Visit: a rental company that supplies strip-out contractors. Their crews break floors, walls and ceilings with hand-held hammers inside buildings. Vibration limits their hours, and concrete falls on them. They want a remote-controlled demolition robot: an electric machine with an arm and a hydraulic breaker, worked from a radio console. Other rental fleets would buy it too. Plan on 250 a year.

What it must do:
- Pass a door opening 850 mm wide.
- Weigh no more than 1,350 kg with its tool, for floors and goods lifts.
- Reach 3.3 m out from its slewing axis, and ceilings 4 m high.
- Carry tools of up to 200 kg.
- Climb 25 degree ramps and travel at 2.5 km/h on the level.
- Run from a 400 V, 32 A five-pole site socket, with an 18.5 kW drive.
- Take the breaker the fleets already stock: 92 kg, 25 to 45 L/min at 100 to 150 bar. Its flange is 240 x 215 mm, with eight M16 bolts at ±50 and ±98 mm by ±89 mm, and two 16 mm dowels 204 mm apart.
- Be lifted between floors on a single crane hook, breaker fitted.
- Stop from the machine and from the console, even if one contact has welded. It must never restart by itself.

Rental customers are rough and seldom read manuals. Expect falling rubble, wet concrete dust and careless driving. The main switch and the oil filler must be reachable without tools.

Works cost should stay under 45,000 euros without the breaker.

The maker builds compact construction machines. It has assembly, painting, machining, welding and sheet-metal shops. Regular suppliers cover forgings, plastics, rubber, castings in iron, steel and aluminium, extrusions, gears, hydraulics and electronics.

The designer's answer:

**Standing still on a narrow base**

The door and the reach pull against each other. At 850 mm wide, the tipping edge is at most 0.425 m from the middle. A 200 kg tool hanging about 2.4 m out gives 200 × 2.0 = 400 kg m over that edge, and the arm adds about 130. The remaining 1,000 kg of the permitted mass gives back only 425. Ballast is therefore no answer, and I need legs that fold up for the door.

Four legs are pinned to brackets at the chassis ends. Lowered, their feet stand about 0.70 m out and lift the tracks 70 mm clear. With the arm over a corner, one foot can carry nearly everything. Each leg has a 63 mm cylinder on a 70 mm lever, with the foot 490 mm from its pivot. With a 200 kg tool the whole robot weighs 12.7 kN. At 280 bar, where the arm's holding valves relieve, a leg would bear only 87 kN × 70/490 = 12.5 kN. The legs' cylinders and valves are therefore bought for 350 bar, and bear 109 kN × 70/490 = 15.6 kN. A 70 mm bore would do as much at 280 bar, but its barrel, 82 mm across, would run 1 mm into the leg's hub. A 50 mm bore would bear 9.8 kN even at 350 bar, and sink.

For travel I weigh wheels against rubber tracks. Wheels small enough for this width hang up on rubble, so tracks win. Each belt has 34 links of 72 mm round a 12-tooth sprocket. A drive gives 500 N m on a 137.5 mm pitch radius, so the pair pulls 7.3 kN. At 1,350 kg, a 25 degree ramp asks for 5.6 kN.

**Oil for everything that pushes**

The breaker needs 45 L/min at 150 bar, which is 11 kW of oil. A pump has to be aboard anyway, so electric actuators would only add a second system. An 18 cm³ pump at 2,900 rpm gives 52 L/min. At 200 bar and full flow it would take 57 N m of the motor's 61 before its own losses, and with them all of the socket's current. Its torque limiter, set at 58 N m, therefore turns it back above about 180 bar. With a tenth lost in the pump, that leaves 48 L/min at 200 bar and 38 at 250.

**An arm that keeps its height**

The arm has three parts, with 780, 1,180 and 780 mm between pivots. Its shoulder is 125 mm ahead of the slew axis and 680 mm up. With arm 1 at its lowest, 41 degrees, and the rest level, reach is 125 + 589 + 1,180 + 780 + 1,035 = 3,709 mm.

The second cylinder could sit on arm 1, but then arm 2 would tilt by every degree that arm 1 swings. I stand it on the tower instead. When arm 1 rises 40 degrees from full reach, arm 2 turns only about 16, which suits working along a wall. The price is that arm 2's range narrows near the ends of arm 1's travel, so the elbow gets welded stops of its own.

That cylinder is worst off with arm 1 lowest and the elbow straightest, where its lever shrinks to 90 mm. A 200 kg tool 2.27 m ahead of the elbow, with the arm's own weight, makes about 5.6 kN m, or 62 kN. A 70 mm bore gives 77 kN at 200 bar. At full level reach the 80/45 lift cylinder needs about 25 kN of the 69 kN it can pull.

The slew motor's 160 cm³ gives 509 N m at 200 bar in theory. Through 96 to 17 teeth that is 2.9 kN m, which I rate at 2.0 after losses. Its disc brake holds 450 × 5.65 = 2.5 kN m. That torque twists the arm, so arms 1 and 2 are closed boxes of S355, with 8 mm sides and 6 mm webs. With arm 1 upright, 2.5 kN m over its 104 × 72 mm cell gives 28 MPa of shear. The webs' ends are bent to close the boxes, since an open end lets the section lozenge.

One 35 mm pin diameter serves arm and legs. At 280 bar the lift cylinder's push of 141 kN gives 73 MPa in double shear, so bending governs. In a 152 mm fork, a 44 mm eye would load the pin 59 mm from the middle of the fork plate. Wide eyes bring that down to 38 mm, which still makes 141 / 2 × 0.038 = 2.7 kN m, or about 640 MPa. Quenched and tempered 42CrMo4 yields at about 750, short of the factor of 1.5 I ask of the arm. A thicker pin or a stronger steel must be settled before release, fatigue included. Taper sleeves lock each pin in its fork, so wear goes to greased bronze bushes.

**What 45,000 euros allows**

At 250 a year I can pay for a pattern but not for many dies. The chassis is one sand casting in ductile iron, with 8 mm walls, milled pads and a rib across each end where the legs pull. A welded box would need every pad cut, fitted and welded on before the same milling. The casting asks for 1 degree of draft each way from mid-height.

The arm goes the other way. Cast or forged links would need a tool for each shape, while laser-cut plate needs none, and its bores are finished after welding. The hood is 4 mm ASA, thermoformed, because an injection mould of that size would never pay back. It is split along its ridge, so each half draws and comes off sideways.

Motor, pump, valves, cylinders, slewing ring, swivel, track drives and belts are bought. So is the breaker, which bolts to a 20 mm plate drilled to its flange.

**Lines through a turning joint**

A swivel with a slip ring on the slew axis carries oil, 24 V and the data bus, so slewing is endless. Hoses climb both sides of the arm in clamps and hang free past the wrist. Sheet wings cover the couplings. Inside the tank, the suction pipe runs 480 mm back to the deep part, so it stays under oil on a ramp.

The stop button and the radio's stop relays open a two-channel relay. This drops two contactors in series and cuts power to the valve coils. It closes again only on a new start command, and only if both contactors are seen open. Holding valves and brakes keep the pose.

**Building and mending it**

The power unit and base valves go into the chassis first. Then come tracks, fenders, electrical cabinet, tank, rear frame and legs. The slew deck is bolted across the top, and the tower and arm follow from the shoulder outward. The hoses at pump, swivel and slew motor are made up through a hatch in the floor. Each control module is changed unopened, by two plugs. Thumb screws hold the hood.

**Check against the brief**

- Door, 850 mm: met, 771 mm over the tracks with the legs up.
- Mass, 1,350 kg: met on paper, 1,190 kg with the breaker by my tally of the parts, and about 1,300 kg with a 200 kg tool. That leaves 50 kg for the doublers and sensors still missing. The first machine must be weighed. Legs, pins and brackets have still to be checked for the 109 kN that a leg's cylinder can bear.
- Reach, 3.3 m: met, 3.71 m.
- Ceiling, 4 m: met, 4.44 m standing on the feet.
- 200 kg tool: missed at full reach. The arm cylinders hold it, but held out level to the side it gives 200 × 2.41 = 482 kg m about the middles of the feet, plus about 110 for the arm, against roughly 930 × 0.70 = 650. So the robot would tip with (650 - 110) / 2.41 = 224 kg there, and three quarters of that, the margin usual for excavators, is only 168 kg. The heaviest tools need a load chart with less reach, and a load-moment limiter must enforce it, legs up or down, by blocking any move of arm, slew or legs that would tip the robot, while the way back stays free. Will the rental company take less reach with those tools, or pay for longer legs? The 92 kg breaker leaves far more. The limiter has to know the angles of arm, slew and legs and the pressures in the lift cylinder and arm 2's, which share the load. Which sensors tell it, and how their leads run, has still to be worked out; the model has none of them, and they must be in before the robot is released.
- Ramp, 25 degrees: pull is met, grip and balance are to be tested.
- Speed, 2.5 km/h: met, 3.0 km/h.
- Supply and drive: the 18.5 kW drive is met, behind a soft starter. The supply isn't shown to be met. At its full 61 N m the motor alone would take the socket's 32 A, and the 24 V supply adds about 1 A. The pump's torque limiter holds the motor to 58 N m and so to 31 A, which makes 31 + 1 = 32 A. It costs some flow near 200 bar but none at the breaker's 150. That leaves nothing for low site voltage or the limiter's tolerance, so the limiter must be set lower, and the current at the plug has to be measured at full load.
- Breaker: met in flange, flow and pressure, with 52 L/min up to about 180 bar against 45 at 150.
- Single hook: the ring on arm 2 is rated at 1,500 kg, against 1,190. Arm, pins and cylinders have still to be worked out for that pull. Its balance is to be tested.
- Stop with one welded contact, no self-restart: met by the circuit, to be proved on each machine.
- Switch and filler without tools: met, five thumb screws free the half of the hood over each.
- Rubble, wet dust, careless driving: not shown. Guards cover most cylinders and the cabinet has a gasket, but hood and seals must be tried under falling concrete and wet dust.
- Works cost: not costed, so 45,000 euros isn't shown. The parts must be priced before release. The plate arm, the single chassis casting, the thermoformed hood and the shared pin size serve it.

Besides the pins, two weak spots stay open. With arm 2 level, arm 1 must stand above about 77 degrees to pass over the rear hood, and a careless driver will hit it. The controls must block that move, from the angle sensors that the model still lacks. The other is arm 2: I estimate about 310 MPa at the ends of arm 2's box under full slew torque. That is close to S355's yield, so the ends need doublers that bring it under 355 / 1.5 = 237 MPa, at some weight on the arm, and strain gauges on the first arm. Slewing to and fro reverses this stress, so the doublers' welds must be checked for fatigue too. Their outline and thickness have still to be worked out, round bosses, stops and hoses. The model doesn't have them, so this strength is missed, and they must be in before the robot is released.

design.py (build123d, millimetres) builds the pieces and their assembly, and ends with product, the parts list, where each made piece names the folder of its shop programs. Its other words: bodies: what moves as one, the first standing still; joins: how the copies of a body hold; joints: a tree, each at 0 in the pose drawn; stops: copies that meet at the end of a range; loops: pins that close a linkage; couples: gears, screws, belts and cables; cables: drawn only; order: each copy with the way it comes from, and how far; show: about six seconds of the product at work; digs: goes into the ground; yearly: how many are made in a year; spec: the ratings, loads, sizes and flows of such a product; drives: what moves each axis; tools: tool points with their payload. Part 1 of 6:

FILE: design.py
"""Remote-controlled demolition robot of the one-tonne class, standing on its outriggers with a breaker on its arm.

x points forward, y to the robot's left, z up; the origin lies on the floor under the slew axis.
"""

import math
from collections import defaultdict
from functools import cache
from typing import NamedTuple

from build123d import *


# ---------------------------------------------------------------- pose and ranges
SLEW = 8
ARM1_ANGLE, ARM1_RANGE = 81, (41, 132)  # above level
ARM2_ANGLE, ARM2_RANGE = -72, (-130, -15)  # each from the part before it; its cylinder stands on the tower, so this narrows near the ends of arm 1
ARM3_ANGLE, ARM3_RANGE = -43, (-110, 10)
TILT_ANGLE, TILT_RANGE = 37, (-25, 115)
LEG_ANGLE, LEG_RANGE = -30, (-30, 90)

# ---------------------------------------------------------------- threads
PITCH = {3: 0.5, 4: 0.7, 5: 0.8, 6: 1, 8: 1.25, 10: 1.5, 12: 1.75, 16: 2}
CLEAR = {3: 3.4, 4: 4.5, 5: 5.5, 6: 6.6, 8: 9, 10: 11, 12: 13.5, 16: 17.5}
GLAND_THREAD, GLAND_PITCH = 25, 1.5

# ---------------------------------------------------------------- hoses and wires, outside diameters
SUCTION_HOSE, TOOL_HOSE, ARM_HOSE, LEG_HOSE, PILOT_HOSE = 44, 20, 15, 12, 8
MAINS_CABLE, MOTOR_CABLE, FEED_CABLE, HARNESS, LEAD, CORE, THIN_CORE = 18, 16, 9, 7, 5, 4.6, 3.4

# ---------------------------------------------------------------- pivots: one pin size serves arm and legs
PIN_D, PIN_PLAY = 35, 0.06  # H8/e7
TAPER, TAPER_LONG, TAKE_UP = 12, 14, 3  # expanding pins: each cap drives a slit sleeve up the pin's taper, which locks the pin in its fork
PIN_THREAD, PIN_TAP, PIN_SHORT = 12, 28, 0.5
THROUGH_BOLT, THROUGH_THREAD, NUT_CAP_T, PIN_WASHER_T = 180, 36, 10, 2.5  # the brackets' pins are tightened and drawn from the outside alone
FORK_T = 12
WIDE_GAP, SLIM_GAP = 128, 110  # between the plates of a fork
WIDE_FORK, SLIM_FORK, LEG_FORK = WIDE_GAP + 2 * FORK_T, SLIM_GAP + 2 * FORK_T, 110
WIDE_PIN, SLIM_PIN, LEG_PIN = (fork - 2 * PIN_SHORT for fork in (WIDE_FORK, SLIM_FORK, LEG_FORK))
CAP_D, CAP_T, CAP_EDGE = 56, 7, 2.5
BUSH_D, BUSH_LONG, BUSH_TIGHT, BUSH_FLANGE_D, BUSH_FLANGE_T = 42, 35, 0.08, 54, 3
BUSH_BORE = PIN_D + 0.07  # closes to the size of the other bores as it is pressed in
SIDE_PLAY = 0.5
HUB_D, HUB_EDGE, NIPPLE_THREAD = 60, 1, 6
WIDE_HUB, SLIM_HUB = (gap - 2 * (BUSH_FLANGE_T + SIDE_PLAY) for gap in (WIDE_GAP, SLIM_GAP))
EYE_D, EYE_W = 62, 44
BOSS_FROM = EYE_W / 2 + SIDE_PLAY
FOOT_EYE_W, HORN_EYE_W = WIDE_GAP - 2 * SIDE_PLAY, EYE_W + WIDE_FORK - LEG_FORK  # wide eyes load the most strained pins close to their forks
WELD_GAP = 0.4  # on the diameter, round a hub or boss in its plate
SEAT_D = HUB_D + WELD_GAP

# ---------------------------------------------------------------- chassis
CHASSIS_X, CHASSIS_Y, CHASSIS_Z = (-658, 478), 202, (175, 500)
CHASSIS_WALL, CHASSIS_FLOOR, CHASSIS_CORNER, DRAFT, CAST_STOCK = 8, 9, 30, 1, 2.5
PAD_Y, PAD_INSIDE, PAD_W = 222, 186, 86
FRAME_PADS, FENDER_PADS, FENDER_PAD_W = (-180, 90), (-590, 410), (58, 44)
STAY_BOLTS = [(FENDER_PADS[0] + dx, (PAD_Y + CHASSIS_Y - CHASSIS_WALL) / 2) for dx in (-17, 17)]  # in the rear pads' tops
SHELF_Z, SHELF_W, SHELF_ARM, SHELF_FILLET = (436, 448), 44, 150, 4  # a rib across each end wall, under the hoses' notch, carries the outriggers' pull and push to the sides
FRAME_BOLT_Z = (234, 288)
FRAME_BOLTS = [(x + dx, z) for x in FRAME_PADS for dx in (-25, 25) for z in FRAME_BOLT_Z]
FRAME_DOWELS = [(x, sum(FRAME_BOLT_Z) / 2) for x in FRAME_PADS]
FENDER_BOLTS = [(x, 482) for x in FRAME_PADS + FENDER_PADS]
END_PAD_X, END_PAD_Y = (-680, 500), 62
BRACKET_BOLTS = [(y, z) for y in (-32, 32) for z in (275, 385)]
DOWEL_D, DOWEL_LONG, DOWEL_OUT = 16, 32, 12
DOWEL_HOLE, DOWEL_SLOT = 16.1, 20  # what slides onto two dowels has a hole for one and a slot, in line with both, for the other
BRACKET_DOWELS = [(0, 242), (0, 418)]  # they take the twist when one foot bears alone
CHASSIS_EARTH = (FENDER_PADS[1] - 12, -208)
HOSE_NOTCH_Y, HOSE_NOTCH_Z = 30, 456
SUCTION_AT, SUCTION_NOTCH = (200, 478), 26  # half its width, and its depth under the stub
HATCH_X, HATCH_Y, HATCH_CORNER, HATCH_LAP, HATCH_T = (-40, 270), 110, 30, 30, 4  # under pump, swivel and slew motor
HATCH_SCREWS = [(x, y) for x in (HATCH_X[0], sum(HATCH_X) / 2, HATCH_X[1]) for y in (-HATCH_Y - 17, HATCH_Y + 17)]
SIDE_FIXTURE = [(x, z) for x in (-400, -45, 300) for z in (205, 470)]  # holes by which it is held on the mill
END_FIXTURE = [(y, z) for y in (-150, -95, 95, 150) for z in (215, 460)]
DECK_X, DECK_T, DECK_TAP = (-225, 300), 20, 24
DECK_Z = CHASSIS_Z[1] + DECK_T
DECK_BOLTS = [(x + dx, s * 204) for x in FRAME_PADS for dx in (-25, 25) for s in (-1, 1)]
FENDER_T, FENDER_Z, FENDER_LIP, FENDER_FLANGE = 6, 440, 472, 500  # a slack belt can be lifted by the height of its horns under it

# ---------------------------------------------------------------- tracks
TRACK_Y, TRACK_Z, SPROCKET_X = 308, 242, -485
BELT_W, BELT_PITCH, BELT_LINKS, SPROCKET_TEETH = 155, 72, 34, 12
WHEELBASE = BELT_PITCH * (BELT_LINKS - SPROCKET_TEETH) / 2
IDLER_X = SPROCKET_X + WHEELBASE
BELT_INSIDE, BELT_CARCASS, BELT_OUTSIDE = 130, 152, 172  # radii round the wheels
SPROCKET_T, SPROCKET_TIP, SPROCKET_BORE = 25, 147, 151
SPROCKET_BOLTS, DRIVE_BOLTS = (91, 8), (70, 6)  # radius, count
DRIVE_NECK, DRIVE_HOLE = 96, 100
DRIVE_BORE = DRIVE_NECK + 0.6
FRAME_X, FRAME_Z, FRAME_W, FRAME_T, FRAME_BEND, FRAME_BEVEL, FRAME_KEY_HOLE = (-325, 345), (170, 338), 122, 8, 15, 26, 22
FRAME_PAD_T, BEAM_END_T = TRACK_Y - FRAME_W / 2 - PAD_Y, 6
ROLLER_X, ROLLER_D = -105, 130
ROLLER_Z = TRACK_Z - BELT_INSIDE + ROLLER_D / 2
ROLLER_W, ROLLER_WAIST, ROLLER_GROOVE = 104, 88, 76  # it runs outside the belt's horns, clear of the drive holes
WHEEL_RIM, WHEEL_HUB_D, WHEEL_HUB_W, WHEEL_BORE, WHEEL_PLAY = 36, 76, 76, 44, 0.1
FRAME_TOP_END, IDLER_SLOT_X, IDLER_SLOT_W = 305, 160, WHEEL_RIM + 8  # the beam's top runs on beside the idler, and stiffens both walls against its side force
BEARING_BORE, BEARING_D, BEARING_W, BEARING_GAP, SEAL_W = 25, 52, 15, 29, 7  # 6205; each hub is packed with grease between its two seals
BEARING_SEAT_D = BEARING_D - 0.02  # N7, since the outer ring turns
AXLE_D, AXLE_LONG = BEARING_BORE - 0.02, FRAME_W  # g6; the washers clamp spacers and inner rings and leave the beam free, so that the idler can slide
AXLE_THREAD, AXLE_TAP, AXLE_WASHER_T, SPACER_D, SPACER_LONG = 8, 18, 3, 30, 32
SPACER_Y = BEARING_GAP / 2 + BEARING_W
TENSIONER_X, TENSIONER_R, TENSIONER_HOLE = 10, 28, 13.5  # its oil line
TENSIONER_BORE, TENSIONER_ROD, TENSIONER_BASE, TENSIONER_PISTON, LET_OFF, TAKE_IN = 40, 32, 25, 20, 35, 10  # its travel behind and ahead of a new, tight belt
BULKHEAD_X, BULKHEAD_T = -25, 10  # its front face
YOKE_X, YOKE_T, YOKE_H, YOKE_BEND, YOKE_BEVEL = 150, 8, 70, 15, 24  # its rear face
YOKE_W = FRAME_W - 2 * FRAME_T - 2
SIDE_GUARD_X, SIDE_GUARD_Z, SIDE_GUARD_H, SIDE_GUARD_T, SIDE_GUARD_OFF = (-312, 362), 262, 132, 3, 12
SIDE_GUARD_SCREWS = [(x, SIDE_GUARD_Z + dz) for x in (-288, 90) for dz in (-22, 22)]

# ---------------------------------------------------------------- outriggers
BRACKET_Z, BRACKET_FLAT, SPLAY = (215, 515), 80, 8
BRACKET_BEND_R = 36
BRACKET_TIE_T, BRACKET_TIE_Y, BRACKET_COVER_T = 6, 52, 3
BRACKET_COVER_SCREWS = [(y, z) for y in (-36, 36) for z in (235, 425)]
BRACKET_FIXTURE = [(y, z) for y in (-36, 36) for z in (330, 425)]  # holes in its back, by which it is held on the mill
LEG_PIVOT, LEG_CYLINDER_FOOT = (220, 325), (160, 455)  # outward, up
LEG_ROD_PIN = (525, 15)
LEG_W, LEG_T, LEG_BEVEL = 100, 5, 19
LEG_BACK_FROM, LEG_BACK_SLOPE, LEG_BACK_LONG = (240, 138), -12, 385
LEG_BELLY_X, LEG_BELLY_Z = (40, 430), -36
LEG_NECK, LEG_NECK_R, DOUBLER_T, DOUBLER_END = (158, 20), 70, 6, 350  # a doubler inside each side carries the cylinder's pull through the open neck
FOOT_Y, FOOT_LONG, FOOT_W, FOOT_T = 710, 230, 180, 6
LEG_GUARD_W, LEG_GUARD_T, LEG_GUARD_Z, LEG_GUARD_X = 122, 3, 98, (0, 400)

# ---------------------------------------------------------------- slew and tower
MODULE, RING_TEETH, PINION_TEETH, BACKLASH = 4, 96, 17, 0.3
PINION_X = MODULE * (RING_TEETH + PINION_TEETH) / 2
PINION_W, PINION_BORE, PINION_LEAD, KEY_W, KEYWAY, PINION_WASHER_T = 36, 32, 1, 10, 3.3, 3
RING_H, RING_RISE, RING_BORE, RING_RACE, RING_RIM = 47, 9, 230, 306, 368
RING_SEAT, RING_PLAY = 2, 0.1  # it stands in a milled, bare recess in the deck and in the tower, whose walls are its pilots
DECK_SEAT, TOWER_SEAT = (RING_BORE - 1, RING_RACE), (RING_RACE - 4, RING_RIM)
RING_Z = DECK_Z - RING_SEAT
RING_INNER_BOLTS, RING_OUTER_BOLTS = (131, 12), (170, 12)
KEY_HOLE, RING_KEY_HOLE, DECK_KEY_SLOT = 25, (0, RING_INNER_BOLTS[0]), 214  # slewing brings these over each screw of the inner ring and the deck
SLOT_COVER_T, SLOT_COVER_SCREWS = 3, [(-245, y) for y in (-24, 24)]
GEAR_GUARD_R, GEAR_GUARD_T, GEAR_GUARD_GAP = (200, 43), 3, 2  # inside, round ring and pinion; the tower's plate is its roof
GEAR_GUARD_TABS, GEAR_GUARD_TAB, GEAR_GUARD_NIPPLE = (35, 110), (30, 32), 148  # along each straight from the ring, and a tab's width and reach
SLEW_MOTOR_PILOT, SLEW_MOTOR_BOLTS = 82.55, 106.4  # SAE A
SWIVEL_D, SWIVEL_HEAD, SWIVEL_FLATS, SWIVEL_BOLTS = 100, 90, 70, (63, 4)
SWIVEL_KEY_T = 6
SWIVEL_KEY_SCREWS = [(-112, y) for y in (-30, 30)]
TOWER_Z, TOWER_T = RING_Z + RING_RISE + RING_H - RING_SEAT, 15
TOWER_TOP = TOWER_Z + TOWER_T
SHELL_R, SHELL_T = 300, 3
SHELL_REAR_Z, SHELL_SIDE_Z = 865, 948
COVER_FROM, COVER_TO = 40, 140  # degrees from straight ahead
COVER_SCREWS, BAND_SCREWS, SHELL_TAP = (48, 90, 132), (150, 210), 14
SHELL_SCREWS = [*COVER_SCREWS, *BAND_SCREWS, *(-angle for angle in COVER_SCREWS)]
RAIL_Y, RAIL_D, RAIL_WALL, RAIL_BEND = 220, 22, 3, 45
RAIL_PATH = [(-170, TOWER_TOP), (-170, 885), (-87, 968), (330, 968), (330, 815), (160, 815), (160, TOWER_TOP)]
ROOF_T, ROOF_SCREWS, LAMP_X = 3, (-20, 220), 245
RAIL_HOLES = [*((x, RAIL_PATH[2][1]) for x in ROOF_SCREWS), (LAMP_X, RAIL_PATH[4][1])]

# ---------------------------------------------------------------- arm: places are (along, up) in each part
SHOULDER, LIFT_FOOT, BOOM_FOOT = (125, 680), (-70, 760), (255, 660)  # on the tower
ARM1, ARM1_W, HORN = 780, 112, (850, 112)
ARM2, ARM2_W, ARM2_TOP, BOOM_EYE, STICK_FOOT = 1180, WIDE_GAP, 44, (235, -27), (435, -100)
ARM1_KNEE, ARM1_HEAD, ARM1_HORN = (520, -50, 40), (ARM1, 0, 52), (*HORN, 46)  # circles of its outline
ARM1_THROAT = (518, 548, -500)  # the hollow under the horn, a long sweep since it carries the lift cylinder's whole push
ELBOW_STOP_T, ELBOW_STOP_FACES, ELBOW_STOP_FRONT, ARM2_TONGUE = 15, (105, 190), 195, 150
ARM3, ARM3_W, STICK_EYE, TILT_FOOT, ROCKER_PIVOT = 780, 96, (154, -144), (-10, 125), (675, 0)
SIDE_T, WEB_T = 8, 6
WEB_BEND, WEB_LAND = 14, 6  # the webs' ends are bent to close the boxes of arms 1 and 2, which the slew twists
ARM1_WEB_X, ARM1_WEB_Z = (40, 740), (-36, 42)  # outside of the box
ARM2_SIDE_X, ARM2_BELLY_X, ARM2_BELLY_Z = (85, 1090), (325, 990), -40
ARM2_END_SLOPE, ARM2_DRAIN_D, ARM2_DRAIN_IN = 45, 12, 45  # the belly's front end clears arm 3 when it is folded
ARM3_BACK_X, ARM3_BACK_Z, ARM3_KNEE, BELLY_SLOPE = (70, 635), 35, (282, -68), 3.5
WING_X, WING_T = (690, 925), 4
LIFTING_X, LIFTING_PAD = 470, (100, 110, 12)  # on arm 2's back, over the folded robot's centre of gravity
ARM1_CLAMP, ARM2_CLAMPS, CLAMP_SCREWS = (540, -22), ((345, -3), (640, -1)), 33
CLAMP_H, CLAMP_HOSE_Y, CLAMP_HOSES, COUPLING_X, COUPLING_THREAD, COUPLING_PITCH = 49, 22, 19, 790, 20, 1.5
ROCKER, ROCKER_EYE = 288, (193, 55)
PUSH_LINK, LINK_PLATE_T, LINK_PLATE_Z = 200, 8, 20
HOLDER, HOLDER_DROP, HOLDER_T = 200, 55, 20
HOSE_GUIDE_Y, HOSE_GUIDE_D, HOSE_GUIDE_RIM = 136, 42, 15  # an eye on each side of the holder leads a hose to the breaker; its coupling passes through
BREAKER_X, FLANGE_X, FLANGE_Y, FLANGE_T = 150, 240, 215, 22
BREAKER_BOLTS = [(x, y) for x in (-98, -50, 50, 98) for y in (-89, 89)]
BREAKER_DOWELS = [(x, 0) for x in (-102, 102)]
BREAKER_LONG, NOSE_LONG, NOSE_SEAT, CHISEL_D, CHISEL_OUT, CHISEL_STROKE = 520, 40, 66, 50, 400, 25
GUARD_T, BOOM_GUARD_X = 3, (165, 630)


class Ram(NamedTuple):
    """A double-acting cylinder with a load-holding valve; `front` is the end of its barrel, from the foot pin."""

    bore: int
    rod: int
    closed: int
    stroke: int
    front: int
    valve_at: int
    valve_roll: int  # round the barrel, from its top
    greased: tuple  # where the nipples of its foot and rod eyes point, from its axis toward its top
    guard_z: int = 0
    guard_screws: tuple = ()
    eyes: tuple = (EYE_W, EYE_W)
    ports: tuple = (-26, 11)  # along and across a valve that stands on top


RAM_WALL, RAM_BASE, PISTON = 6, 42, 26
LIFT_RAM = Ram(80, 45, 660, 288, 530, 85, 0, (180, 0), eyes=(FOOT_EYE_W, HORN_EYE_W))
BOOM_RAM = Ram(70, 40, 603, 440, 560, 130, -60, (110, -70), 50, (230, 500), eyes=(FOOT_EYE_W, EYE_W))  # the elbow's stops end its travel; the others' stroke ends are their stops
STICK_RAM = Ram(70, 40, 557, 365, 506, 430, 90, (-120, -40))  # its valve stands well ahead of the last hose clamp, so that the hoses flex in wide bows
TILT_RAM = Ram(63, 35, 524, 317, 476, 260, 180, (-130, 70), 52, (90, 400))
LEG_RAM = Ram(63, 35, 397, 249, 358, 62, 0, (110, -90), LEG_GUARD_Z - LEG_GUARD_T, (50, 74), ports=(-26, 49))  # its hoses pass beside the guard's lip

# ---------------------------------------------------------------- hood: x, shoulder's height, half width and edge height of the top
HOOD_T, SILL_Y, SILL_Z, HOOD_LEAN, HOOD_CROWN, HOOD_WELL, HOOD_SEAM = 4, 378, 430, 0.06, 0.055, 326, 1
HOOD_ROWS = [(-620, 722, 200, 872), (-520, 708, 206, 838), (-425, 695, 222, 778), (-330, 681, 240, 722), (-190, 660, 258, 692), (20, 626, 272, 656), (240, 592, 280, 622)]
NOSE_ROWS = [(243, 592, 280, 622), (310, 579, 280, 609), (375, 563, 280, 592), (430, 541, 280, 569), (478, 500, 280, 526)]
SCOOP = [(-580, 527, 20), (-170, 513, 120), (70, 572, 9), (-580, 632, 20)]
SCOOP_DEEP, SCOOP_FLANK, HOOD_PAST = 7, 22, 32
HOOD_SCREWS, NOSE_SCREWS, SILL_SCREW_Z = (-560, -190, 190), (290, 430), 460
RIDGE_SCREWS, RIDGE_SCREW_Y = (-575, -430), 46  # into the rail, beside the seam
HOOD_HOLE, HOOD_FASTENER_LONG, HOOD_WASHER_T, HOOD_WASHER_SET = 9, 18, 4, 3.3  # the plastic can grow in the holes; the rubber free and squeezed

# ---------------------------------------------------------------- rear frame
HOOP_X, HOOP_D, HOOP_WALL, HOOP_BEND, HOOP_FOOT_T = -640, 35, 2.5, 70, 10
HOOP_Y, HOOP_SHOULDER, HOOP_TOP_Y, HOOP_TOP = 340, 715, 195, 890
HOOP_SCREWS = (-606, -586)
STAY_Y, STAY_T, STAY_TOP, STAY_TOE, STAY_FOOT_T = 188, 6, 850, -546, 15  # beside the cooler they carry a push on the cable arm into the chassis
PANEL_T, GROMMET_HOLE = 6, 40
GRILLE_PITCH, GRILLE_COUNT, GRILLE_SLOT = (98, 16), (3, 15), (90, 10)  # across and up
PANEL_X = HOOP_X - HOOP_D / 2  # its front face
COOLER_Y, COOLER_Z, COOLER_DEEP = 170, (525, 790), 60
COOLER_SCREWS = [(y, z) for y in (-158, 158) for z in (545, 770)]
STOP_X, STOP_THREAD, STOP_DEEP, STOP_NOTCH = -570, 22, 43, 36  # on the hood's ridge just ahead of the hoop, out of the way of legs and tower
CABLE_ARM_Z, CABLE_ARM_LONG, CABLE_ARM_W, CABLE_ARM_T = 815, 440, 56, 4
CABLE_ARM_PLATE_T = 6
CABLE_ARM_SCREWS = [(y, z) for y in (-46, 46) for z in (812, 856)]
CABLE_Z, BEACON_X, CABLE_CLAMP_X = 833, 225, 370
HOOD_RAIL_PATH, HOOD_RAIL_W, HOOD_RAIL_T = [(PANEL_X, 868), (-600, 868), (-520, 839.5), (-400, 762.5)], 116, 6  # its top face

# ---------------------------------------------------------------- under the hood
BUFFER_D, BUFFER_H, MOTOR_HEIGHT = 40, 30, 132  # IEC 132
FLOOR_Z = CHASSIS_Z[0] + CHASSIS_FLOOR
MOTOR_Z, MOTOR_X = FLOOR_Z + BUFFER_H + MOTOR_HEIGHT, -165  # its flange
MOTOR_FEET = [(MOTOR_X + x, y) for x in (-267, -89) for y in (-130, 130)]
BELL_LONG, BELL_BOLTS, MOTOR_SPIGOT, SPIGOT_H = 145, (82.5, 4), 130, 3.5  # IEC B14 flange FT165
PUMP_PILOT, PUMP_BOLTS = 82.55, 106.4  # SAE A
BASE_VALVE_X, BASE_VALVE_SECTIONS, TOWER_VALVE_SECTIONS, SECTION = 365, 7, 6, 40
BASE_VALVE_SCREWS = [(BASE_VALVE_X + x, y) for x in (-35, 35) for y in (-140, 140)]
TOWER_VALVE_Y = -225
TOWER_VALVE_SCREWS = [(x, TOWER_VALVE_Y + y) for x in (-68, 68) for y in (-30, 30)]
BAY_Y, TANK_Y, HEADER_Y = (235, 347), (235, 353), 60  # cabinet and tank stand on the fenders; the tank's header reaches in over the motor
TANK_T, TANK_PROUD = 3, 5  # the sides stand proud of the lids, for the weld
TANK_X, HEADER_X, HEADER_Z = (-568, 405), (-535, -308), (505, 722)
TANK_VIEW = [(TANK_X[1], FENDER_Z), (TANK_X[1], 536), (260, 560), (-245, 560), (-245, 645), (TANK_X[0], 690), (TANK_X[0], FENDER_Z)]
HEADER_VIEW = [(HEADER_X[1], HEADER_Z[0]), (HEADER_X[1], 692), (-400, HEADER_Z[1]), (HEADER_X[0], HEADER_Z[1]), (HEADER_X[0], HEADER_Z[0])]
TANK_FOOT_Y, TANK_WINDOW_X, TANK_WINDOW_H, TANK_VENT = (240, 315), (-525, -460), 55, (-520, 668)
TANK_SCREWS = [(x, y) for x in (TANK_X[0] - 18, TANK_X[1] + 18) for y in (255, 300)]
FILTER_AT, FILTER_D, FILTER_LONG, FILTER_SCREWS, FILLER_AT, FILLER_THREAD, SENSOR_AT = (-470, 112), 62, 180, 88, (-495, 196), 30, (-435, 196)
DRAIN_AT, CASE_DRAIN_AT, PORT_THREAD, PORT_PITCH, PORT_PAD_D, TANK_PAD_T = (278, 464), (150, 536), 20, 1.5, 38, 10  # (y, z) on the front walls of tank and header
FILTER_Z = HEADER_Z[1] + TANK_PAD_T
STUB_D, STUB_WALL, STUB_OUT = 35, 1.5, 30  # 1.1 m/s at full flow
STUB_SEAT = STUB_D + 0.2
PICKUP_MOUTH, PICKUP_Y, PICKUP_BEND, PICKUP_STAY_X = -280, 318, 70, -190  # the mouth lies low in the deep part, under oil on a 30 degree slope either way
PICKUP_PATH = [(SUCTION_AT[0], TANK_Y[0] - STUB_OUT), (SUCTION_AT[0], PICKUP_Y), (PICKUP_MOUTH, PICKUP_Y)]
CABINET_X, CABINET_TOP, CABINET_T, CABINET_RETURN, CABINET_END_T = (-535, -205), 650, 4, 24, 4
CABINET_GLANDS, EARTH_AT, DOOR_EARTH, EARTH_TAP, TOOTHED_WASHER_T = (464, 626, 586), (30, 543), (-521, 590), 18, 0.7
DOOR_T, DOOR_GAP, GASKET_T = 2, 2, 3  # spacers keep the foam at two thirds
CABINET_FOOT_Y = 29
CABINET_SCREWS = [(x, y - (BAY_Y[0] + BAY_Y[1]) / 2) for x in (CABINET_X[0] - 22, CABINET_X[1] + 22) for y in (-CABINET_FOOT_Y, CABINET_FOOT_Y)]
DOOR_SCREWS = [(x, z) for x in (CABINET_X[0] + 25, sum(CABINET_X) / 2, CABINET_X[1] - 25) for z in (FENDER_Z + 14, CABINET_TOP - 14)]
GEAR_X = {"Safety relay": (-497,), "Line contactor": (-450, -392), "Soft starter": (-332,), "Power supply": (-268,)}
GEAR_Z, GEAR_SCREWS = 545, 140
SINK_AT, SINK_LONG, SINK_H, SINK_DEEP, SINK_BASE = (-305, 557), 150, 100, 40, 5  # behind starter and supply, in the cooler's draught
SINK_SCREWS = [(SINK_AT[0] + x, SINK_AT[1] + z) for x in (-68, 68) for z in (-35, 35)]
ISOLATOR_X, ISOLATOR_SCREWS = -465, 124
RADIO_X, RADIO_SCREWS = -35, 90
CASE_X, CASE_Y, CASE_H, CASE_FLOOR, LID_T = 170, 100, 50, 10, 3
SOCKET_Z, SOCKET_HOLE, SOCKET_SCREWS, SOCKET_TAP = 32, (44, 20, 6), 60, 7.5  # a sealed connector in each end
SOCKET_FLANGE_T, SOCKET_IN, SOCKET_OUT, SOCKET_LEADS = 4, 12, 30, (14, 11)  # its leads leave the plug in three columns and two rows, so far apart
CASE_SCREWS = [(x, y) for x in (-78, 78) for y in (-43, 43)]
BOARD_TAP = 6
BOARD_X, BOARD_Y, BOARD_T, BOARD_Z, BOARD_CORNER = 140, 86, 1.6, 14, 3
CASE_POCKET = (BOARD_X + 6, BOARD_Y + 6)
BOARD_SCREWS = [(x, y) for x in (-63, 0, 63) for y in (-36, 36)]
BASE_CASE, TOWER_CASE = (190, -297), (0, 232)
PASTE_PUMP, PASTE_PUMP_SCREWS = (212, -135), 76


# ================================================================ geometry helpers
def sin(angle):
    return math.sin(math.radians(angle))


def cos(angle):
    return math.cos(math.radians(angle))


def tan(angle):
    return math.tan(math.radians(angle))


def polar(radius, angle):
    return radius * cos(angle), radius * sin(angle)


def bolt_circle(radius, count):
    """Evenly spaced places, half a step off the x axis."""
    return [polar(radius, (k + 0.5) * 360 / count) for k in range(count)]


def rounded_edges(points, closed):
    """Lines through (x, y) or (x, y, corner radius)."""
    spots, ends, arcs = [Vector(*p[:2]) for p in points], [], []
    for k, point in enumerate(points):
        here = spots[k]
        if len(point) < 3 or not point[2]:
            ends.append((here, here))
            arcs.append(None)
            continue
        back, on = (spots[k - 1] - here).normalized(), (spots[(k + 1) % len(spots)] - here).normalized()
        half = math.degrees(math.acos(back.dot(on))) / 2
        ends.append((here + back * (point[2] / tan(half)), here + on * (point[2] / tan(half))))
        crest = here + (back + on).normalized() * (point[2] / sin(half) - point[2])
        arcs.append(Edge.make_three_point_arc(ends[-1][0], crest, ends[-1][1]))
    edges = []
    for k in range(len(points) - (not closed)):
        edges += [arcs[k], Edge.make_line(ends[k][1], ends[(k + 1) % len(points)][0])]
    return [edge for edge in edges if edge]


def facing_up(edges):
    face = Face(Wire(edges))
    return face if face.normal_at().Z > 0 else -face


def outline(*points):
    """A face inside the points (x, y) or (x, y, corner radius)."""
    return facing_up(rounded_edges(points, closed=True))


def mirrored(*points):
    """The points of a right half, followed by their images across the y axis."""
    return [*points, *((-p[0], *p[1:]) for p in reversed(points))]


def band_side(first, second):
    """The angle at which a band faces outward as it runs anticlockwise from one circle (x, y, radius) to the next."""
    (x0, y0, r0), (x1, y1, r1) = first, second
    return math.degrees(math.atan2(y1 - y0, x1 - x0) - math.acos((r0 - r1) / math.hypot(x1 - x0, y1 - y0)))


def lobed(*circles):
    """A face inside a band laid anticlockwise round the circles (x, y, radius); a negative radius is a hollow."""
    sides = [band_side(a, b) for a, b in zip(circles, circles[1:] + circles[:1])]

    def touch(k, angle):
        x, y, radius = circles[k % len(circles)]
        return Vector(x, y) + Vector(polar(radius, angle))

    edges = []
    for k, (_, _, radius) in enumerate(circles):
        sweep = (sides[k] - sides[k - 1]) % 360 - 360 * (radius < 0)
        if radius:
            edges.append(Edge.make_three_point_arc(*(touch(k, sides[k - 1] + sweep * part) for part in (0, 0.5, 1))))
        edges.append(Edge.make_line(touch(k, sides[k]), touch(k + 1, sides[k])))
    return facing_up(edges)


def shifted(points, distances):
    """A polyline with each of its lines moved to its left by its own distance."""
    spots = [Vector(*p[:2]) for p in points]
    lefts = [Vector(0, 0, 1).cross(b - a).normalized() for a, b in zip(spots, spots[1:])]
    moved = [spots[0] + lefts[0] * distances[0]]
    for spot, a, b, p, q in zip(spots[1:], lefts, lefts[1:], distances, distances[1:]):
        moved.append(spot + Vector(p * b.Y - q * a.Y, q * a.X - p * b.X) / a.cross(b).Z)
    return [(p.X, p.Y) for p in (*moved, spots[-1] + lefts[-1] * distances[-1])]


def folded(points, thickness, radius):
    """The section of a bent sheet: one face runs through the points, the metal lies to their left."""
    other = shifted(points, [thickness] * (len(points) - 1))
    turns = [(Vector(*b) - Vector(*a)).cross(Vector(*c) - Vector(*b)).Z > 0 for a, b, c in zip(points, points[1:], points[2:])]
    near = [points[0], *((*p, radius + thickness * left) for p, left in zip(points[1:], turns)), points[-1]]
    far = [other[0], *((*p, radius + thickness * (not left)) for p, left in zip(other[1:], turns)), other[-1]]
    return outline(*near, *reversed(far))


def channel(width, depth, thickness, radius, bevel=0):
    """The section of a channel that hangs from y = 0, with bevelled shoulders if asked for."""
    shoulder = [(width / 2, -bevel), (width / 2 - bevel, 0)] if bevel else [(width / 2, 0)]
    return folded(mirrored((width / 2, -depth), *shoulder), thickness, radius)


def gear_outline(teeth, backlash):
    """Involute teeth of 20 degrees, the first one on the x axis."""
    pitch = MODULE * teeth / 2
    base, root, tip = pitch * cos(20), pitch - 1.25 * MODULE, pitch + MODULE

    def half_width(radius):
        pressure = math.acos(min(base / radius, 1))
        return math.degrees((math.pi * MODULE / 2 - backlash) / (2 * pitch) + tan(20) - math.radians(20) - math.tan(pressure) + pressure)

    start, step, edges = max(base, root), 360 / teeth, []
    radii = [start + (tip - start) * part for part in (0, 0.15, 0.4, 0.7, 1)]
    for middle in (k * step for k in range(teeth)):
        flanks = [[Vector(polar(r, middle + side * half_width(r))) for r in radii] for side in (-1, 1)]
        feet = [Vector(polar(root, middle + angle)) for angle in (-half_width(start), half_width(start), step - half_width(start))]
        edges += [Edge.make_spline(flank) for flank in flanks]
        edges += [Edge.make_line(foot, flank[0]) for foot, flank in zip(feet, flanks) if base > root]
        edges.append(Edge.make_three_point_arc(flanks[0][-1], polar(tip, middle), flanks[1][-1]))
        edges.append(Edge.make_three_point_arc(feet[1], polar(root, middle + step / 2), feet[2]))
    return facing_up(edges)


UP = (Align.CENTER, Align.CENTER, Align.MIN)
DOWN = (Align.CENTER, Align.CENTER, Align.MAX)


def spot(point, way):
    """A place whose z axis points that way."""
    return Plane(point, z_dir=way).location


def holes(points, diameter):
    """Round holes in the sketch that is being drawn."""
    with Locations(*points):
        Circle(diameter / 2, mode=Mode.SUBTRACT)


def drilled(places, diameter, depth):
    """Holes into the part that is being built, down the z axis of each place."""
    with Locations(*places):
        Cylinder(diameter / 2, depth, align=DOWN, mode=Mode.SUBTRACT)


def tapped(places, size, depth):
    """Blind tapped holes, drilled three pitches deeper than the thread."""
    drilled(places, size, depth)
    drilled(places, tap_drill(size), depth + 3 * PITCH[size])


def tap_drill(size):
    return round(size - PITCH[size] + 0.01, 1)


def block(x, y, z, mode=Mode.ADD):
    """A box between pairs of coordinates, in the part that is being built."""
    with Locations((sum(x) / 2, sum(y) / 2, sum(z) / 2)):
        Box(*(abs(high - low) for low, high in (x, y, z)), mode=mode)


def stub(point, way, diameter, length, mode=Mode.ADD):
    """A round bar from a point, in the part that is being built."""
    with Locations(spot(point, way)):
        Cylinder(diameter / 2, length, align=UP, mode=mode)


def about(half):
    return -half, half


def spin(*points):
    """Revolves (radius, z) points about the z axis, in the part that is being built."""
    revolve(Plane.XZ * outline(*points), Axis.Z)


def sleeve(outside, bore, length, edge):
    with BuildPart() as part:
        Cylinder(outside / 2, length, align=UP)
        Cylinder(bore / 2, length, align=UP, mode=Mode.SUBTRACT)
        chamfer(part.edges().filter_by(GeomType.CIRCLE), edge)
    return part.part


def flat_bar(length, width, thickness):
    """A plain strip along x from the origin, centred on its other axes."""
    with BuildPart() as part:
        Box(length, width, thickness, align=(Align.MIN, Align.CENTER, Align.CENTER))
    return part.part


def span(pair):
    return pair[1] - pair[0]


def middle(pair):
    return (pair[0] + pair[1]) / 2


# ================================================================ pivots
def pin(length, through=False):
    radius = (PIN_D - PIN_PLAY) / 2
    end = radius - TAPER_LONG * tan(TAPER)
    with BuildPart() as part:
        spin((0, 0), (end, 0), (radius, TAPER_LONG), (radius, length - TAPER_LONG), (end, length), (0, length))
        if through:
            drilled([Pos(0, 0, length)], CLEAR[PIN_THREAD], length)
        else:
            tapped([spot((0, 0, 0), (0, 0, -1)), Pos(0, 0, length)], PIN_THREAD, PIN_TAP)
    return part.part


def make_wide_pin():
    return pin(WIDE_PIN)


def make_slim_pin():
    return pin(SLIM_PIN)


def make_leg_pin():
    return pin(LEG_PIN)


def make_bracket_pin():
    return pin(WIDE_PIN, through=True)


def cap(bore, thickness):
    with BuildPart() as part:
        spin((bore / 2, 0), (CAP_D / 2, 0), (CAP_D / 2, thickness - CAP_EDGE), (CAP_D / 2 - CAP_EDGE, thickness), (bore / 2, thickness))
    return part.part


def make_pin_cap():
    return cap(CLEAR[PIN_THREAD], CAP_T)


def make_nut_cap():
    """Tapped for the through bolt. Its sleeve grips it on twice the lever of the thread's friction, so it needs no spanner."""
    return cap(PIN_THREAD, NUT_CAP_T)


def make_pivot_bush():
    """The flange, above z = 0, is the thrust washer."""
    inside, outside, end = BUSH_BORE / 2, (BUSH_D + BUSH_TIGHT) / 2, BUSH_FLANGE_T - BUSH_LONG
    with BuildPart() as part:
        spin((inside, end + 0.5), (inside + 0.5, end), (outside - 0.5, end), (outside, end + 1.5), (outside, 0), (BUSH_FLANGE_D / 2, 0),
             (BUSH_FLANGE_D / 2, BUSH_FLANGE_T), (inside + 0.5, BUSH_FLANGE_T), (inside, BUSH_FLANGE_T - 0.5))
    return part.part


def hub(length):
    """Grease goes in between its two bushes."""
    with BuildPart() as part:
        add(sleeve(HUB_D, BUSH_D, length, HUB_EDGE))
        drilled([spot((HUB_D / 2, 0, length / 2), (1, 0, 0))], NIPPLE_THREAD, HUB_D / 2)
    return part.part


def make_wide_hub():
    return hub(WIDE_HUB)


def make_slim_hub():
    return hub(SLIM_HUB)


def make_wide_boss():
    return sleeve(HUB_D, PIN_D, WIDE_FORK / 2 - BOSS_FROM, HUB_EDGE)


def make_slim_boss():
    return sleeve(HUB_D, PIN_D, SLIM_FORK / 2 - BOSS_FROM, HUB_EDGE)


def make_leg_boss():
    return sleeve(HUB_D, PIN_D, LEG_FORK / 2 - BOSS_FROM, HUB_EDGE)


# ================================================================ chassis
def drafted(half, z):
    """A solid between two heights, on a plan that is given by its left half. It swells by the draft to the parting, at mid-height."""
    plan, parting = [*half, *((x, -y, r) for x, y, r in reversed(half))], middle(CHASSIS_Z)
    rings = []
    for height in (z[0], parting, z[1]):
        swell = (span(CHASSIS_Z) / 2 - abs(height - parting)) * tan(DRAFT)
        corners = shifted([plan[-1], *plan, plan[0]], [-swell] * (len(plan) + 1))[1:-1]
        rings.append((Pos(0, 0, height) * outline(*((*p, r) for p, (_, _, r) in zip(corners, plan)))).outer_wire())
    return Solid.make_loft(rings, ruled=True)


def pads_along(xs, width, wall_y, pad_y, corner):
    return [(x + dx * width / 2, y, r) for x in xs for dx, y, r in ((1, wall_y, corner[0]), (1, pad_y, corner[1]), (-1, pad_y, corner[1]), (-1, wall_y, corner[0]))]


def chassis_outside(stock):
    """With that much stock on its pads and rim."""
    (rear, front), (rear_pad, front_pad) = CHASSIS_X, END_PAD_X
    pads = [pads_along(xs, width, CHASSIS_Y, PAD_Y + stock, (8, 3)) for xs, width in ((FENDER_PADS[1:], FENDER_PAD_W[1]), (FRAME_PADS[::-1], PAD_W), (FENDER_PADS[:1], FENDER_PAD_W[0]))]
    half = [(front_pad + stock, END_PAD_Y, 3), (front, END_PAD_Y, 8), (front, CHASSIS_Y, CHASSIS_CORNER), *sum(pads, []),
            (rear, CHASSIS_Y, CHASSIS_CORNER), (rear, END_PAD_Y, 8), (rear_pad - stock, END_PAD_Y, 3)]
    return drafted(half, (CHASSIS_Z[0], CHASSIS_Z[1] + stock))


def chassis_room(top):
    """The core; the walls are thickened for the deck's bolts, and each end wall has its rib."""
    wall_y, corner = CHASSIS_Y - CHASSIS_WALL, CHASSIS_CORNER - CHASSIS_WALL
    rear, front = CHASSIS_X[0] + CHASSIS_WALL, CHASSIS_X[1] - CHASSIS_WALL
    bosses = [(x + dx, y, 12) for x in FRAME_PADS[::-1] for dx, y in ((55, wall_y), (37, PAD_INSIDE), (-37, PAD_INSIDE), (-55, wall_y))]
    room = drafted([(front, wall_y, corner), *bosses, (rear, wall_y, corner)], (FLOOR_Z, top))
    room = room.fillet(5, room.edges().group_by(Axis.Z)[0])
    for wall, way in ((rear, -1), (front, 1)):
        tip, run_out = wall - way * SHELF_W, wall - way * SHELF_ARM
        half = [(wall + way * CHASSIS_WALL, PAD_Y, 0), (run_out, PAD_Y, 0), (run_out, wall_y + 4, 0), (run_out + way * 45, wall_y - 14, 60), (tip, wall_y - 18, 24)]
        rib = Solid.extrude(Pos(0, 0, SHELF_Z[0]) * outline(*half, *((x, -y, r) for x, y, r in reversed(half))), (0, 0, span(SHELF_Z)))
        rib = rib.fillet(3, [edge for edge in rib.edges().filter_by(Plane.XY) if abs(edge.center().Y) < wall_y and way * (wall - edge.center().X) > 0])
        ribbed = room - rib
        room = ribbed.fillet(SHELF_FILLET, new_edges(room, rib, combined=ribbed))
    return room


def hatch_outline(lap=0):
    (rear, front), half = HATCH_X, HATCH_Y + lap
    return outline(*((x, y, HATCH_CORNER) for y, x in mirrored((half, rear - lap), (half, front + lap))))


def make_chassis():
    with BuildPart() as part:
        add(chassis_outside(CAST_STOCK))
        add(chassis_room(CHASSIS_Z[1] + 2 * CAST_STOCK), mode=Mode.SUBTRACT)
        block(END_PAD_X, about(PAD_Y), CHASSIS_Z, Mode.INTERSECT)  # pads and rim are milled square
        block(END_PAD_X, about(HOSE_NOTCH_Y), (HOSE_NOTCH_Z, CHASSIS_Z[1]), Mode.SUBTRACT)  # ways for the leg hoses
        block([SUCTION_AT[0] + x for x in about(SUCTION_NOTCH)], (PAD_INSIDE, PAD_Y), (SUCTION_AT[1] - SUCTION_NOTCH, CHASSIS_Z[1]), Mode.SUBTRACT)
        extrude(Plane.XY.offset(CHASSIS_Z[0]) * hatch_outline(), CHASSIS_FLOOR, mode=Mode.SUBTRACT)
        drilled([(x, y, FLOOR_Z) for x, y in HATCH_SCREWS], 8, CHASSIS_FLOOR)
        for side in (-1, 1):
            drilled([spot((x, side * PAD_Y, z), (0, side, 0)) for x, z in FRAME_BOLTS], 12, 50)
            drilled([spot((x, side * PAD_Y, z), (0, side, 0)) for x, z in FRAME_DOWELS], DOWEL_D, 50)
            drilled([spot((x, side * PAD_Y, z), (0, side, 0)) for x, z in FENDER_BOLTS], 10, 45)
            drilled([spot((x, side * PAD_Y, z), (0, side, 0)) for x, z in SIDE_FIXTURE], CLEAR[8], 40)
            drilled([spot((SPROCKET_X, side * PAD_Y, TRACK_Z), (0, side, 0))], DRIVE_HOLE, 40)
            drilled([spot((TENSIONER_X, side * PAD_Y, TRACK_Z), (0, side, 0))], TENSIONER_HOLE, 40)
        for x, way in zip(END_PAD_X, (-1, 1)):
            drilled([spot((x, y, z), (way, 0, 0)) for y, z in BRACKET_BOLTS], 16, 45)
            drilled([spot((x, y, z), (way, 0, 0)) for y, z in BRACKET_DOWELS], DOWEL_D, 45)
            drilled([spot((x, y, z), (way, 0, 0)) for y, z in END_FIXTURE], CLEAR[8], 40)
        tapped([(x, y, CHASSIS_Z[1]) for x, y in DECK_BOLTS], 12, DECK_TAP)
        tapped([(x, side * y, CHASSIS_Z[1]) for x, y in STAY_BOLTS for side in (-1, 1)], 12, DECK_TAP)
        tapped([(*CHASSIS_EARTH, CHASSIS_Z[1])], 6, EARTH_TAP)
        drilled([(x, y, FLOOR_Z) for x, y in MOTOR_FEET + BASE_VALVE_SCREWS], CLEAR[8], CHASSIS_FLOOR)
    return part.part


def make_belly_plate():
    with BuildPart() as part:
        with BuildSketch():
            add(hatch_outline(HATCH_LAP))
            holes(HATCH_SCREWS, CLEAR[8])
        extrude(amount=HATCH_T)
    return part.part


def slew_motor_bolts():
    return [(PINION_X, y) for y in about(SLEW_MOTOR_BOLTS / 2)]


def ring_seat(diameters, z):
    """A recess for the slewing ring, upward from a height, in the part that is being built."""
    inside, outside = (d / 2 for d in diameters)
    revolve(Plane.XZ * outline((inside, z), (outside, z), (outside, z + RING_SEAT), (inside, z + RING_SEAT)), Axis.Z, mode=Mode.SUBTRACT)


GEAR_GUARD_LEAN = math.degrees(math.acos((GEAR_GUARD_R[0] - GEAR_GUARD_R[1]) / PINION_X))  # the way that its straights face
GEAR_GUARD_H = TOWER_Z - DECK_Z - GEAR_GUARD_GAP


def on_gear_guard(side, along):
    """On the inner face of one of the guard's straights, at its foot: x points outward."""
    return Rot(0, 0, side * GEAR_GUARD_LEAN) * Pos(GEAR_GUARD_R[0], -side * along, 0)


GEAR_GUARD_SCREWS = [tuple((on_gear_guard(side, along) * Pos(GEAR_GUARD_TAB[1] - 11, 0, 0)).position)[:2] for side in (-1, 1) for along in GEAR_GUARD_TABS]
GEAR_GUARD_GREASE = on_gear_guard(-1, GEAR_GUARD_NIPPLE) * spot((GEAR_GUARD_T, 0, GEAR_GUARD_H / 2), (1, 0, 0))


def make_gear_guard():
    """A strip round the slew gears, butt-welded between two of its tabs. Its nipple greases the pinion."""
    (ring_r, pinion_r), (wide, reach), wall = GEAR_GUARD_R, GEAR_GUARD_TAB, GEAR_GUARD_T
    tabs = [on_gear_guard(side, along) for side in (-1, 1) for along in GEAR_GUARD_TABS]
    tab = Solid.extrude(Plane.XZ.offset(-wide / 2) * folded([(0, 4 * wall), (0, 0), (reach, 0)], wall, wall), (0, -wide, 0))
    with BuildPart() as part:
        with BuildSketch():
            add(lobed((0, 0, ring_r + wall), (PINION_X, 0, pinion_r + wall)))
            add(lobed((0, 0, ring_r), (PINION_X, 0, pinion_r)), mode=Mode.SUBTRACT)
        extrude(amount=GEAR_GUARD_H)
        with Locations(*tabs):
            Box(4 * wall, wide + 2 * wall, 3 * wall, align=UP, mode=Mode.SUBTRACT)  # bend reliefs
        add([place * tab for place in tabs])
        with Locations(on_gear_guard(1, middle(GEAR_GUARD_TABS))):
            Box(4 * wall, 1, GEAR_GUARD_H, align=UP, mode=Mode.SUBTRACT)
        drilled([(x, y, wall) for x, y in GEAR_GUARD_SCREWS], CLEAR[6], wall)
        drilled([GEAR_GUARD_GREASE], NIPPLE_THREAD, wall)
    return part.part

def make_slew_deck():
    with BuildPart() as part:
        with BuildSketch():
            add(outline((DECK_X[0], -PAD_Y + 2, 15), (140, -PAD_Y + 2, 30), (DECK_X[1], -70, 30), (DECK_X[1], 70, 30), (140, PAD_Y - 2, 30), (DECK_X[0], PAD_Y - 2, 15)))
            holes([(0, 0)], SWIVEL_D)
            holes([(PINION_X, 0)], SLEW_MOTOR_PILOT)
            holes(DECK_BOLTS, CLEAR[12])
            holes(bolt_circle(*RING_INNER_BOLTS) + slew_motor_bolts(), 12)
            holes(bolt_circle(*SWIVEL_BOLTS), 8)
            holes(GEAR_GUARD_SCREWS, 6)
        extrude(amount=DECK_T)
        ring_seat(DECK_SEAT, DECK_T - RING_SEAT)
    return part.part


def sill_y(z):
    """Half the width of the hood's flat side at a height."""
    return SILL_Y - HOOD_LEAN * (z - SILL_Z)


def sill_spot(x, side):
    return spot((x, side * sill_y(SILL_SCREW_Z), SILL_SCREW_Z), (0, side, HOOD_LEAN))


def pair(centre, spacing):
    """Two places side by side along x."""
    return [(centre[0] + dx, centre[1]) for dx in about(spacing / 2)]


def fender(side, threads, notches):
    """A tray over one track: a flange for the chassis, a lip for the hood and a closed front. Each notch is a plane through its centre and half its width."""
    under, inset = FENDER_Z - FENDER_T, HOOD_T * math.hypot(1, HOOD_LEAN)
    points = [(PAD_Y, FENDER_FLANGE), (PAD_Y, under), (sill_y(under) - inset, under), (sill_y(FENDER_LIP) - inset, FENDER_LIP)]
    front = [(CHASSIS_X[1] - 20, under), (CHASSIS_X[1], under), (CHASSIS_X[1], FENDER_FLANGE - 10)]
    with BuildPart() as part:
        section = folded([(side * y, z) for y, z in points][::side], FENDER_T, FENDER_T)
        extrude(Plane.YZ.offset(PANEL_X) * section, CHASSIS_X[1] - 16 - PANEL_X)
        extrude(Plane.XZ.offset(-side * (PAD_Y + 12)) * folded(front, FENDER_T, FENDER_T), 126, dir=(0, side, 0))
        for plane, half in notches:
            with BuildSketch(plane):
                with Locations((0, 50)):
                    SlotCenterToCenter(100, 2 * half, rotation=90)
            extrude(amount=12, both=True, mode=Mode.SUBTRACT)
        drilled([spot((x, side * (PAD_Y + FENDER_T), z), (0, side, 0)) for x, z in FENDER_BOLTS], CLEAR[10], FENDER_T)
        drilled([sill_spot(x, side) for x in HOOD_SCREWS + NOSE_SCREWS], 6, 12)
        drilled([(x, side * HOOP_Y, FENDER_Z) for x in HOOP_SCREWS], 6, FENDER_T)
        for size, points in threads:
            drilled([(x, y, FENDER_Z) for x, y in points], size, FENDER_T)
    return part.part


def make_left_fender():
    return fender(1, [(6, TANK_SCREWS)], [(Plane.XZ.offset(-PAD_Y).shift_origin((SUCTION_AT[0], PAD_Y, SUCTION_AT[1])), SUCTION_NOTCH - 2)])


def make_right_fender():
    case = [(BASE_CASE[0] + x, BASE_CASE[1] + y) for x, y in CASE_SCREWS]
    keys = [(Plane((x, HOOD_T + FENDER_T - sill_y(z), z + 2), x_dir=(1, 0, 0), z_dir=(0, -1, HOOD_LEAN)), 7) for x, z in DOOR_SCREWS if z < FENDER_LIP]
    return fender(-1, [(6, CABINET_SCREWS), (5, case + pair((RADIO_X, -middle(BAY_Y)), RADIO_SCREWS))], keys)  # a key reaches the door's lower screws through the lip


# ================================================================ track unit, about the belt's middle plane
@cache
def track_channel():
    with BuildPart() as part:
        extrude(Plane.YZ.offset(FRAME_X[0]) * Pos(0, FRAME_Z[1]) * channel(FRAME_W, 200, FRAME_T, FRAME_BEND, FRAME_BEVEL), span(FRAME_X))
        with BuildSketch(Plane.XZ):
            add(outline((FRAME_X[0], FRAME_Z[1]), (FRAME_X[0], 195), (ROLLER_X - 75, 190, 30), (ROLLER_X - 30, 145, 25), (ROLLER_X + 30, 145, 25), (ROLLER_X + 75, 190, 30),
                        (FRAME_X[1] - 25, 195, 10), (FRAME_X[1], 216), (FRAME_X[1], 268), (FRAME_X[1] - 25, 292, 10), (FRAME_TOP_END, 292, 8), (FRAME_TOP_END, FRAME_Z[1])))
            with Locations((IDLER_X, TRACK_Z)):
                SlotCenterToCenter(2 * (LET_OFF + 10), SPACER_D + 0.5, mode=Mode.SUBTRACT)  # the idler's axle slides here; it is open at the front
            holes([(ROLLER_X, ROLLER_Z)], SPACER_D + 0.3)
            holes(SIDE_GUARD_SCREWS, 8)
        extrude(amount=FRAME_W, both=True, mode=Mode.INTERSECT)
    return part.part


def track_beam(side):
    """Bolt holes in the wall toward the chassis, holes for the key in the other."""
    with BuildPart() as part:
        add(track_channel())
        drilled([spot((x, -side * FRAME_W / 2, z), (0, -side, 0)) for x, z in FRAME_BOLTS], CLEAR[12], FRAME_T)
        drilled([spot((x, -side * FRAME_W / 2, z), (0, -side, 0)) for x, z in FRAME_DOWELS], CLEAR[DOWEL_D], FRAME_T)  # lets the reamer through
        drilled([spot((TENSIONER_X, -side * FRAME_W / 2, TRACK_Z), (0, -side, 0))], TENSIONER_HOLE, FRAME_T)
        drilled([spot((x, side * FRAME_W / 2, z), (0, side, 0)) for x, z in FRAME_BOLTS], FRAME_KEY_HOLE, FRAME_T)
    return part.part


def idler_slot():
    """Seen from above; it runs out past the end of the beam's top."""
    ends = (IDLER_SLOT_X, FRAME_TOP_END + IDLER_SLOT_W)
    return Pos(middle(ends), 0) * SlotOverall(span(ends), IDLER_SLOT_W, mode=Mode.PRIVATE)


def slotted_beam(side):
    with BuildPart() as part:
        add(track_beam(side))
        with BuildSketch(Plane.XY.offset(FRAME_Z[1])):
            add(idler_slot())
        extrude(amount=-FRAME_T, mode=Mode.SUBTRACT)
    return part.part


def make_left_track_beam():
    return slotted_beam(1)


def make_right_track_beam():
    return slotted_beam(-1)


def pad_holes(x, z):
    """Four screws round a dowel's place, in the sketch that is being drawn."""
    holes([(x + bolt_x - FRAME_PADS[0], z + bolt_z - middle(FRAME_BOLT_Z)) for bolt_x, bolt_z in FRAME_BOLTS[:4]], CLEAR[12])


def make_frame_pad():
    with BuildPart() as part:
        with BuildSketch():
            RectangleRounded(PAD_W + 4, span(FRAME_BOLT_Z) + 36, 10)
            pad_holes(0, 0)
            SlotOverall(DOWEL_SLOT, DOWEL_HOLE, mode=Mode.SUBTRACT)
        extrude(amount=FRAME_PAD_T / 2, both=True)
    return part.part


def make_drive_plate():
    """Carries the track drive, and runs on between beam and chassis as the rear pad, so that the belt's pull goes straight into the screws."""
    x, z = FRAME_PADS[0] - SPROCKET_X, middle(FRAME_BOLT_Z) - TRACK_Z
    with BuildPart() as part:
        with BuildSketch():
            add(lobed((0, 0, 96), (x + 35, z - 45, 10), (x + 35, z + 35, 10)))
            holes([(0, 0)], DRIVE_BORE)
            holes(bolt_circle(*DRIVE_BOLTS), CLEAR[10])
            pad_holes(x, z)
            holes([(x, z)], DOWEL_HOLE)
        extrude(amount=FRAME_PAD_T / 2, both=True)
    return part.part


def make_beam_end():
    half, top = FRAME_W / 2, FRAME_Z[1] + 3
    with BuildPart() as part:
        with BuildSketch():
            add(outline(*mirrored((half, FRAME_Z[0] + 12, 8), (half, top - FRAME_BEVEL + 3, 15), (half - FRAME_BEVEL + 3, top, 15))))
        extrude(amount=BEAM_END_T)
    return part.part


def make_bulkhead():
    half, top, bevel = FRAME_W / 2 - FRAME_T, FRAME_Z[1] - FRAME_T - TRACK_Z, FRAME_BEVEL - FRAME_T * (1 - tan(22.5))
    with BuildPart() as part:
        with BuildSketch():
            add(outline(*mirrored((half, -35), (half, top - bevel, FRAME_BEND), (half - bevel, top, FRAME_BEND))))
            holes([(0, 0)], CLEAR[10])
        extrude(amount=BULKHEAD_T / 2, both=True)
    return part.part


def make_idler_yoke():
    reach = IDLER_X - YOKE_X
    with BuildPart() as part:
        extrude(Rot(0, 0, 90) * channel(YOKE_W, reach + 30, YOKE_T, YOKE_BEND, YOKE_BEVEL), YOKE_H / 2, both=True)
        drilled([spot((reach, YOKE_W / 2, 0), (0, 1, 0))], SPACER_D + 0.3, YOKE_W)
        drilled([spot((YOKE_T, 0, 0), (1, 0, 0))], CLEAR[10], YOKE_T)
    return part.part


def make_sprocket():
    with BuildPart() as part:
        with BuildSketch() as rim:
            Circle(BELT_INSIDE - WHEEL_PLAY)
            for k in range(SPROCKET_TEETH):
                add(Rot(0, 0, k * 360 / SPROCKET_TEETH) * outline((BELT_INSIDE - 4, -17), (SPROCKET_TIP, -8, 5), (SPROCKET_TIP, 8, 5), (BELT_INSIDE - 4, 17)))
            fillet([v for v in rim.vertices() if math.hypot(v.X, v.Y) < BELT_INSIDE], 3)
            holes([(0, 0)], SPROCKET_BORE)
            holes(bolt_circle(*SPROCKET_BOLTS), CLEAR[10])
        extrude(amount=SPROCKET_T / 2, both=True)
    return part.part


def tread(radius):
    return [(radius - WHEEL_PLAY - 2, WHEEL_RIM / 2), (radius - WHEEL_PLAY, WHEEL_RIM / 2 - 2)]


# halves of the wheels' sections, as (radius, z) from the bore outward
HUB_FACE, ROLLER_R = WHEEL_HUB_W / 2, ROLLER_D / 2 - WHEEL_PLAY
BEARING_SEAT = [(WHEEL_BORE / 2, BEARING_GAP / 2), (BEARING_SEAT_D / 2, BEARING_GAP / 2), (BEARING_SEAT_D / 2, HUB_FACE - 0.5), (BEARING_D / 2 + 0.5, HUB_FACE)]
ROLLER_DISH = [(WHEEL_HUB_D / 2 - 4, HUB_FACE), (WHEEL_HUB_D / 2 + 10, ROLLER_W / 2)]
ROLLER_RIM = [(ROLLER_R - 1, ROLLER_W / 2), (ROLLER_R, ROLLER_W / 2 - 1), (ROLLER_R, ROLLER_GROOVE / 2), (ROLLER_WAIST / 2, ROLLER_GROOVE / 2)]
IDLER_WEB = [(WHEEL_HUB_D / 2, HUB_FACE), (WHEEL_HUB_D / 2 + 3, 6, 8), (BELT_INSIDE - 16, 6, 6), (BELT_INSIDE - 14, WHEEL_RIM / 2)]


def wheel(half):
    with BuildPart() as part:
        spin(*half, *((r, -z, *corner) for r, z, *corner in reversed(half)))
    return part.part


def make_idler():
    return wheel(BEARING_SEAT + IDLER_WEB + tread(BELT_INSIDE))


def make_roller():
    return wheel(BEARING_SEAT + ROLLER_DISH + ROLLER_RIM)
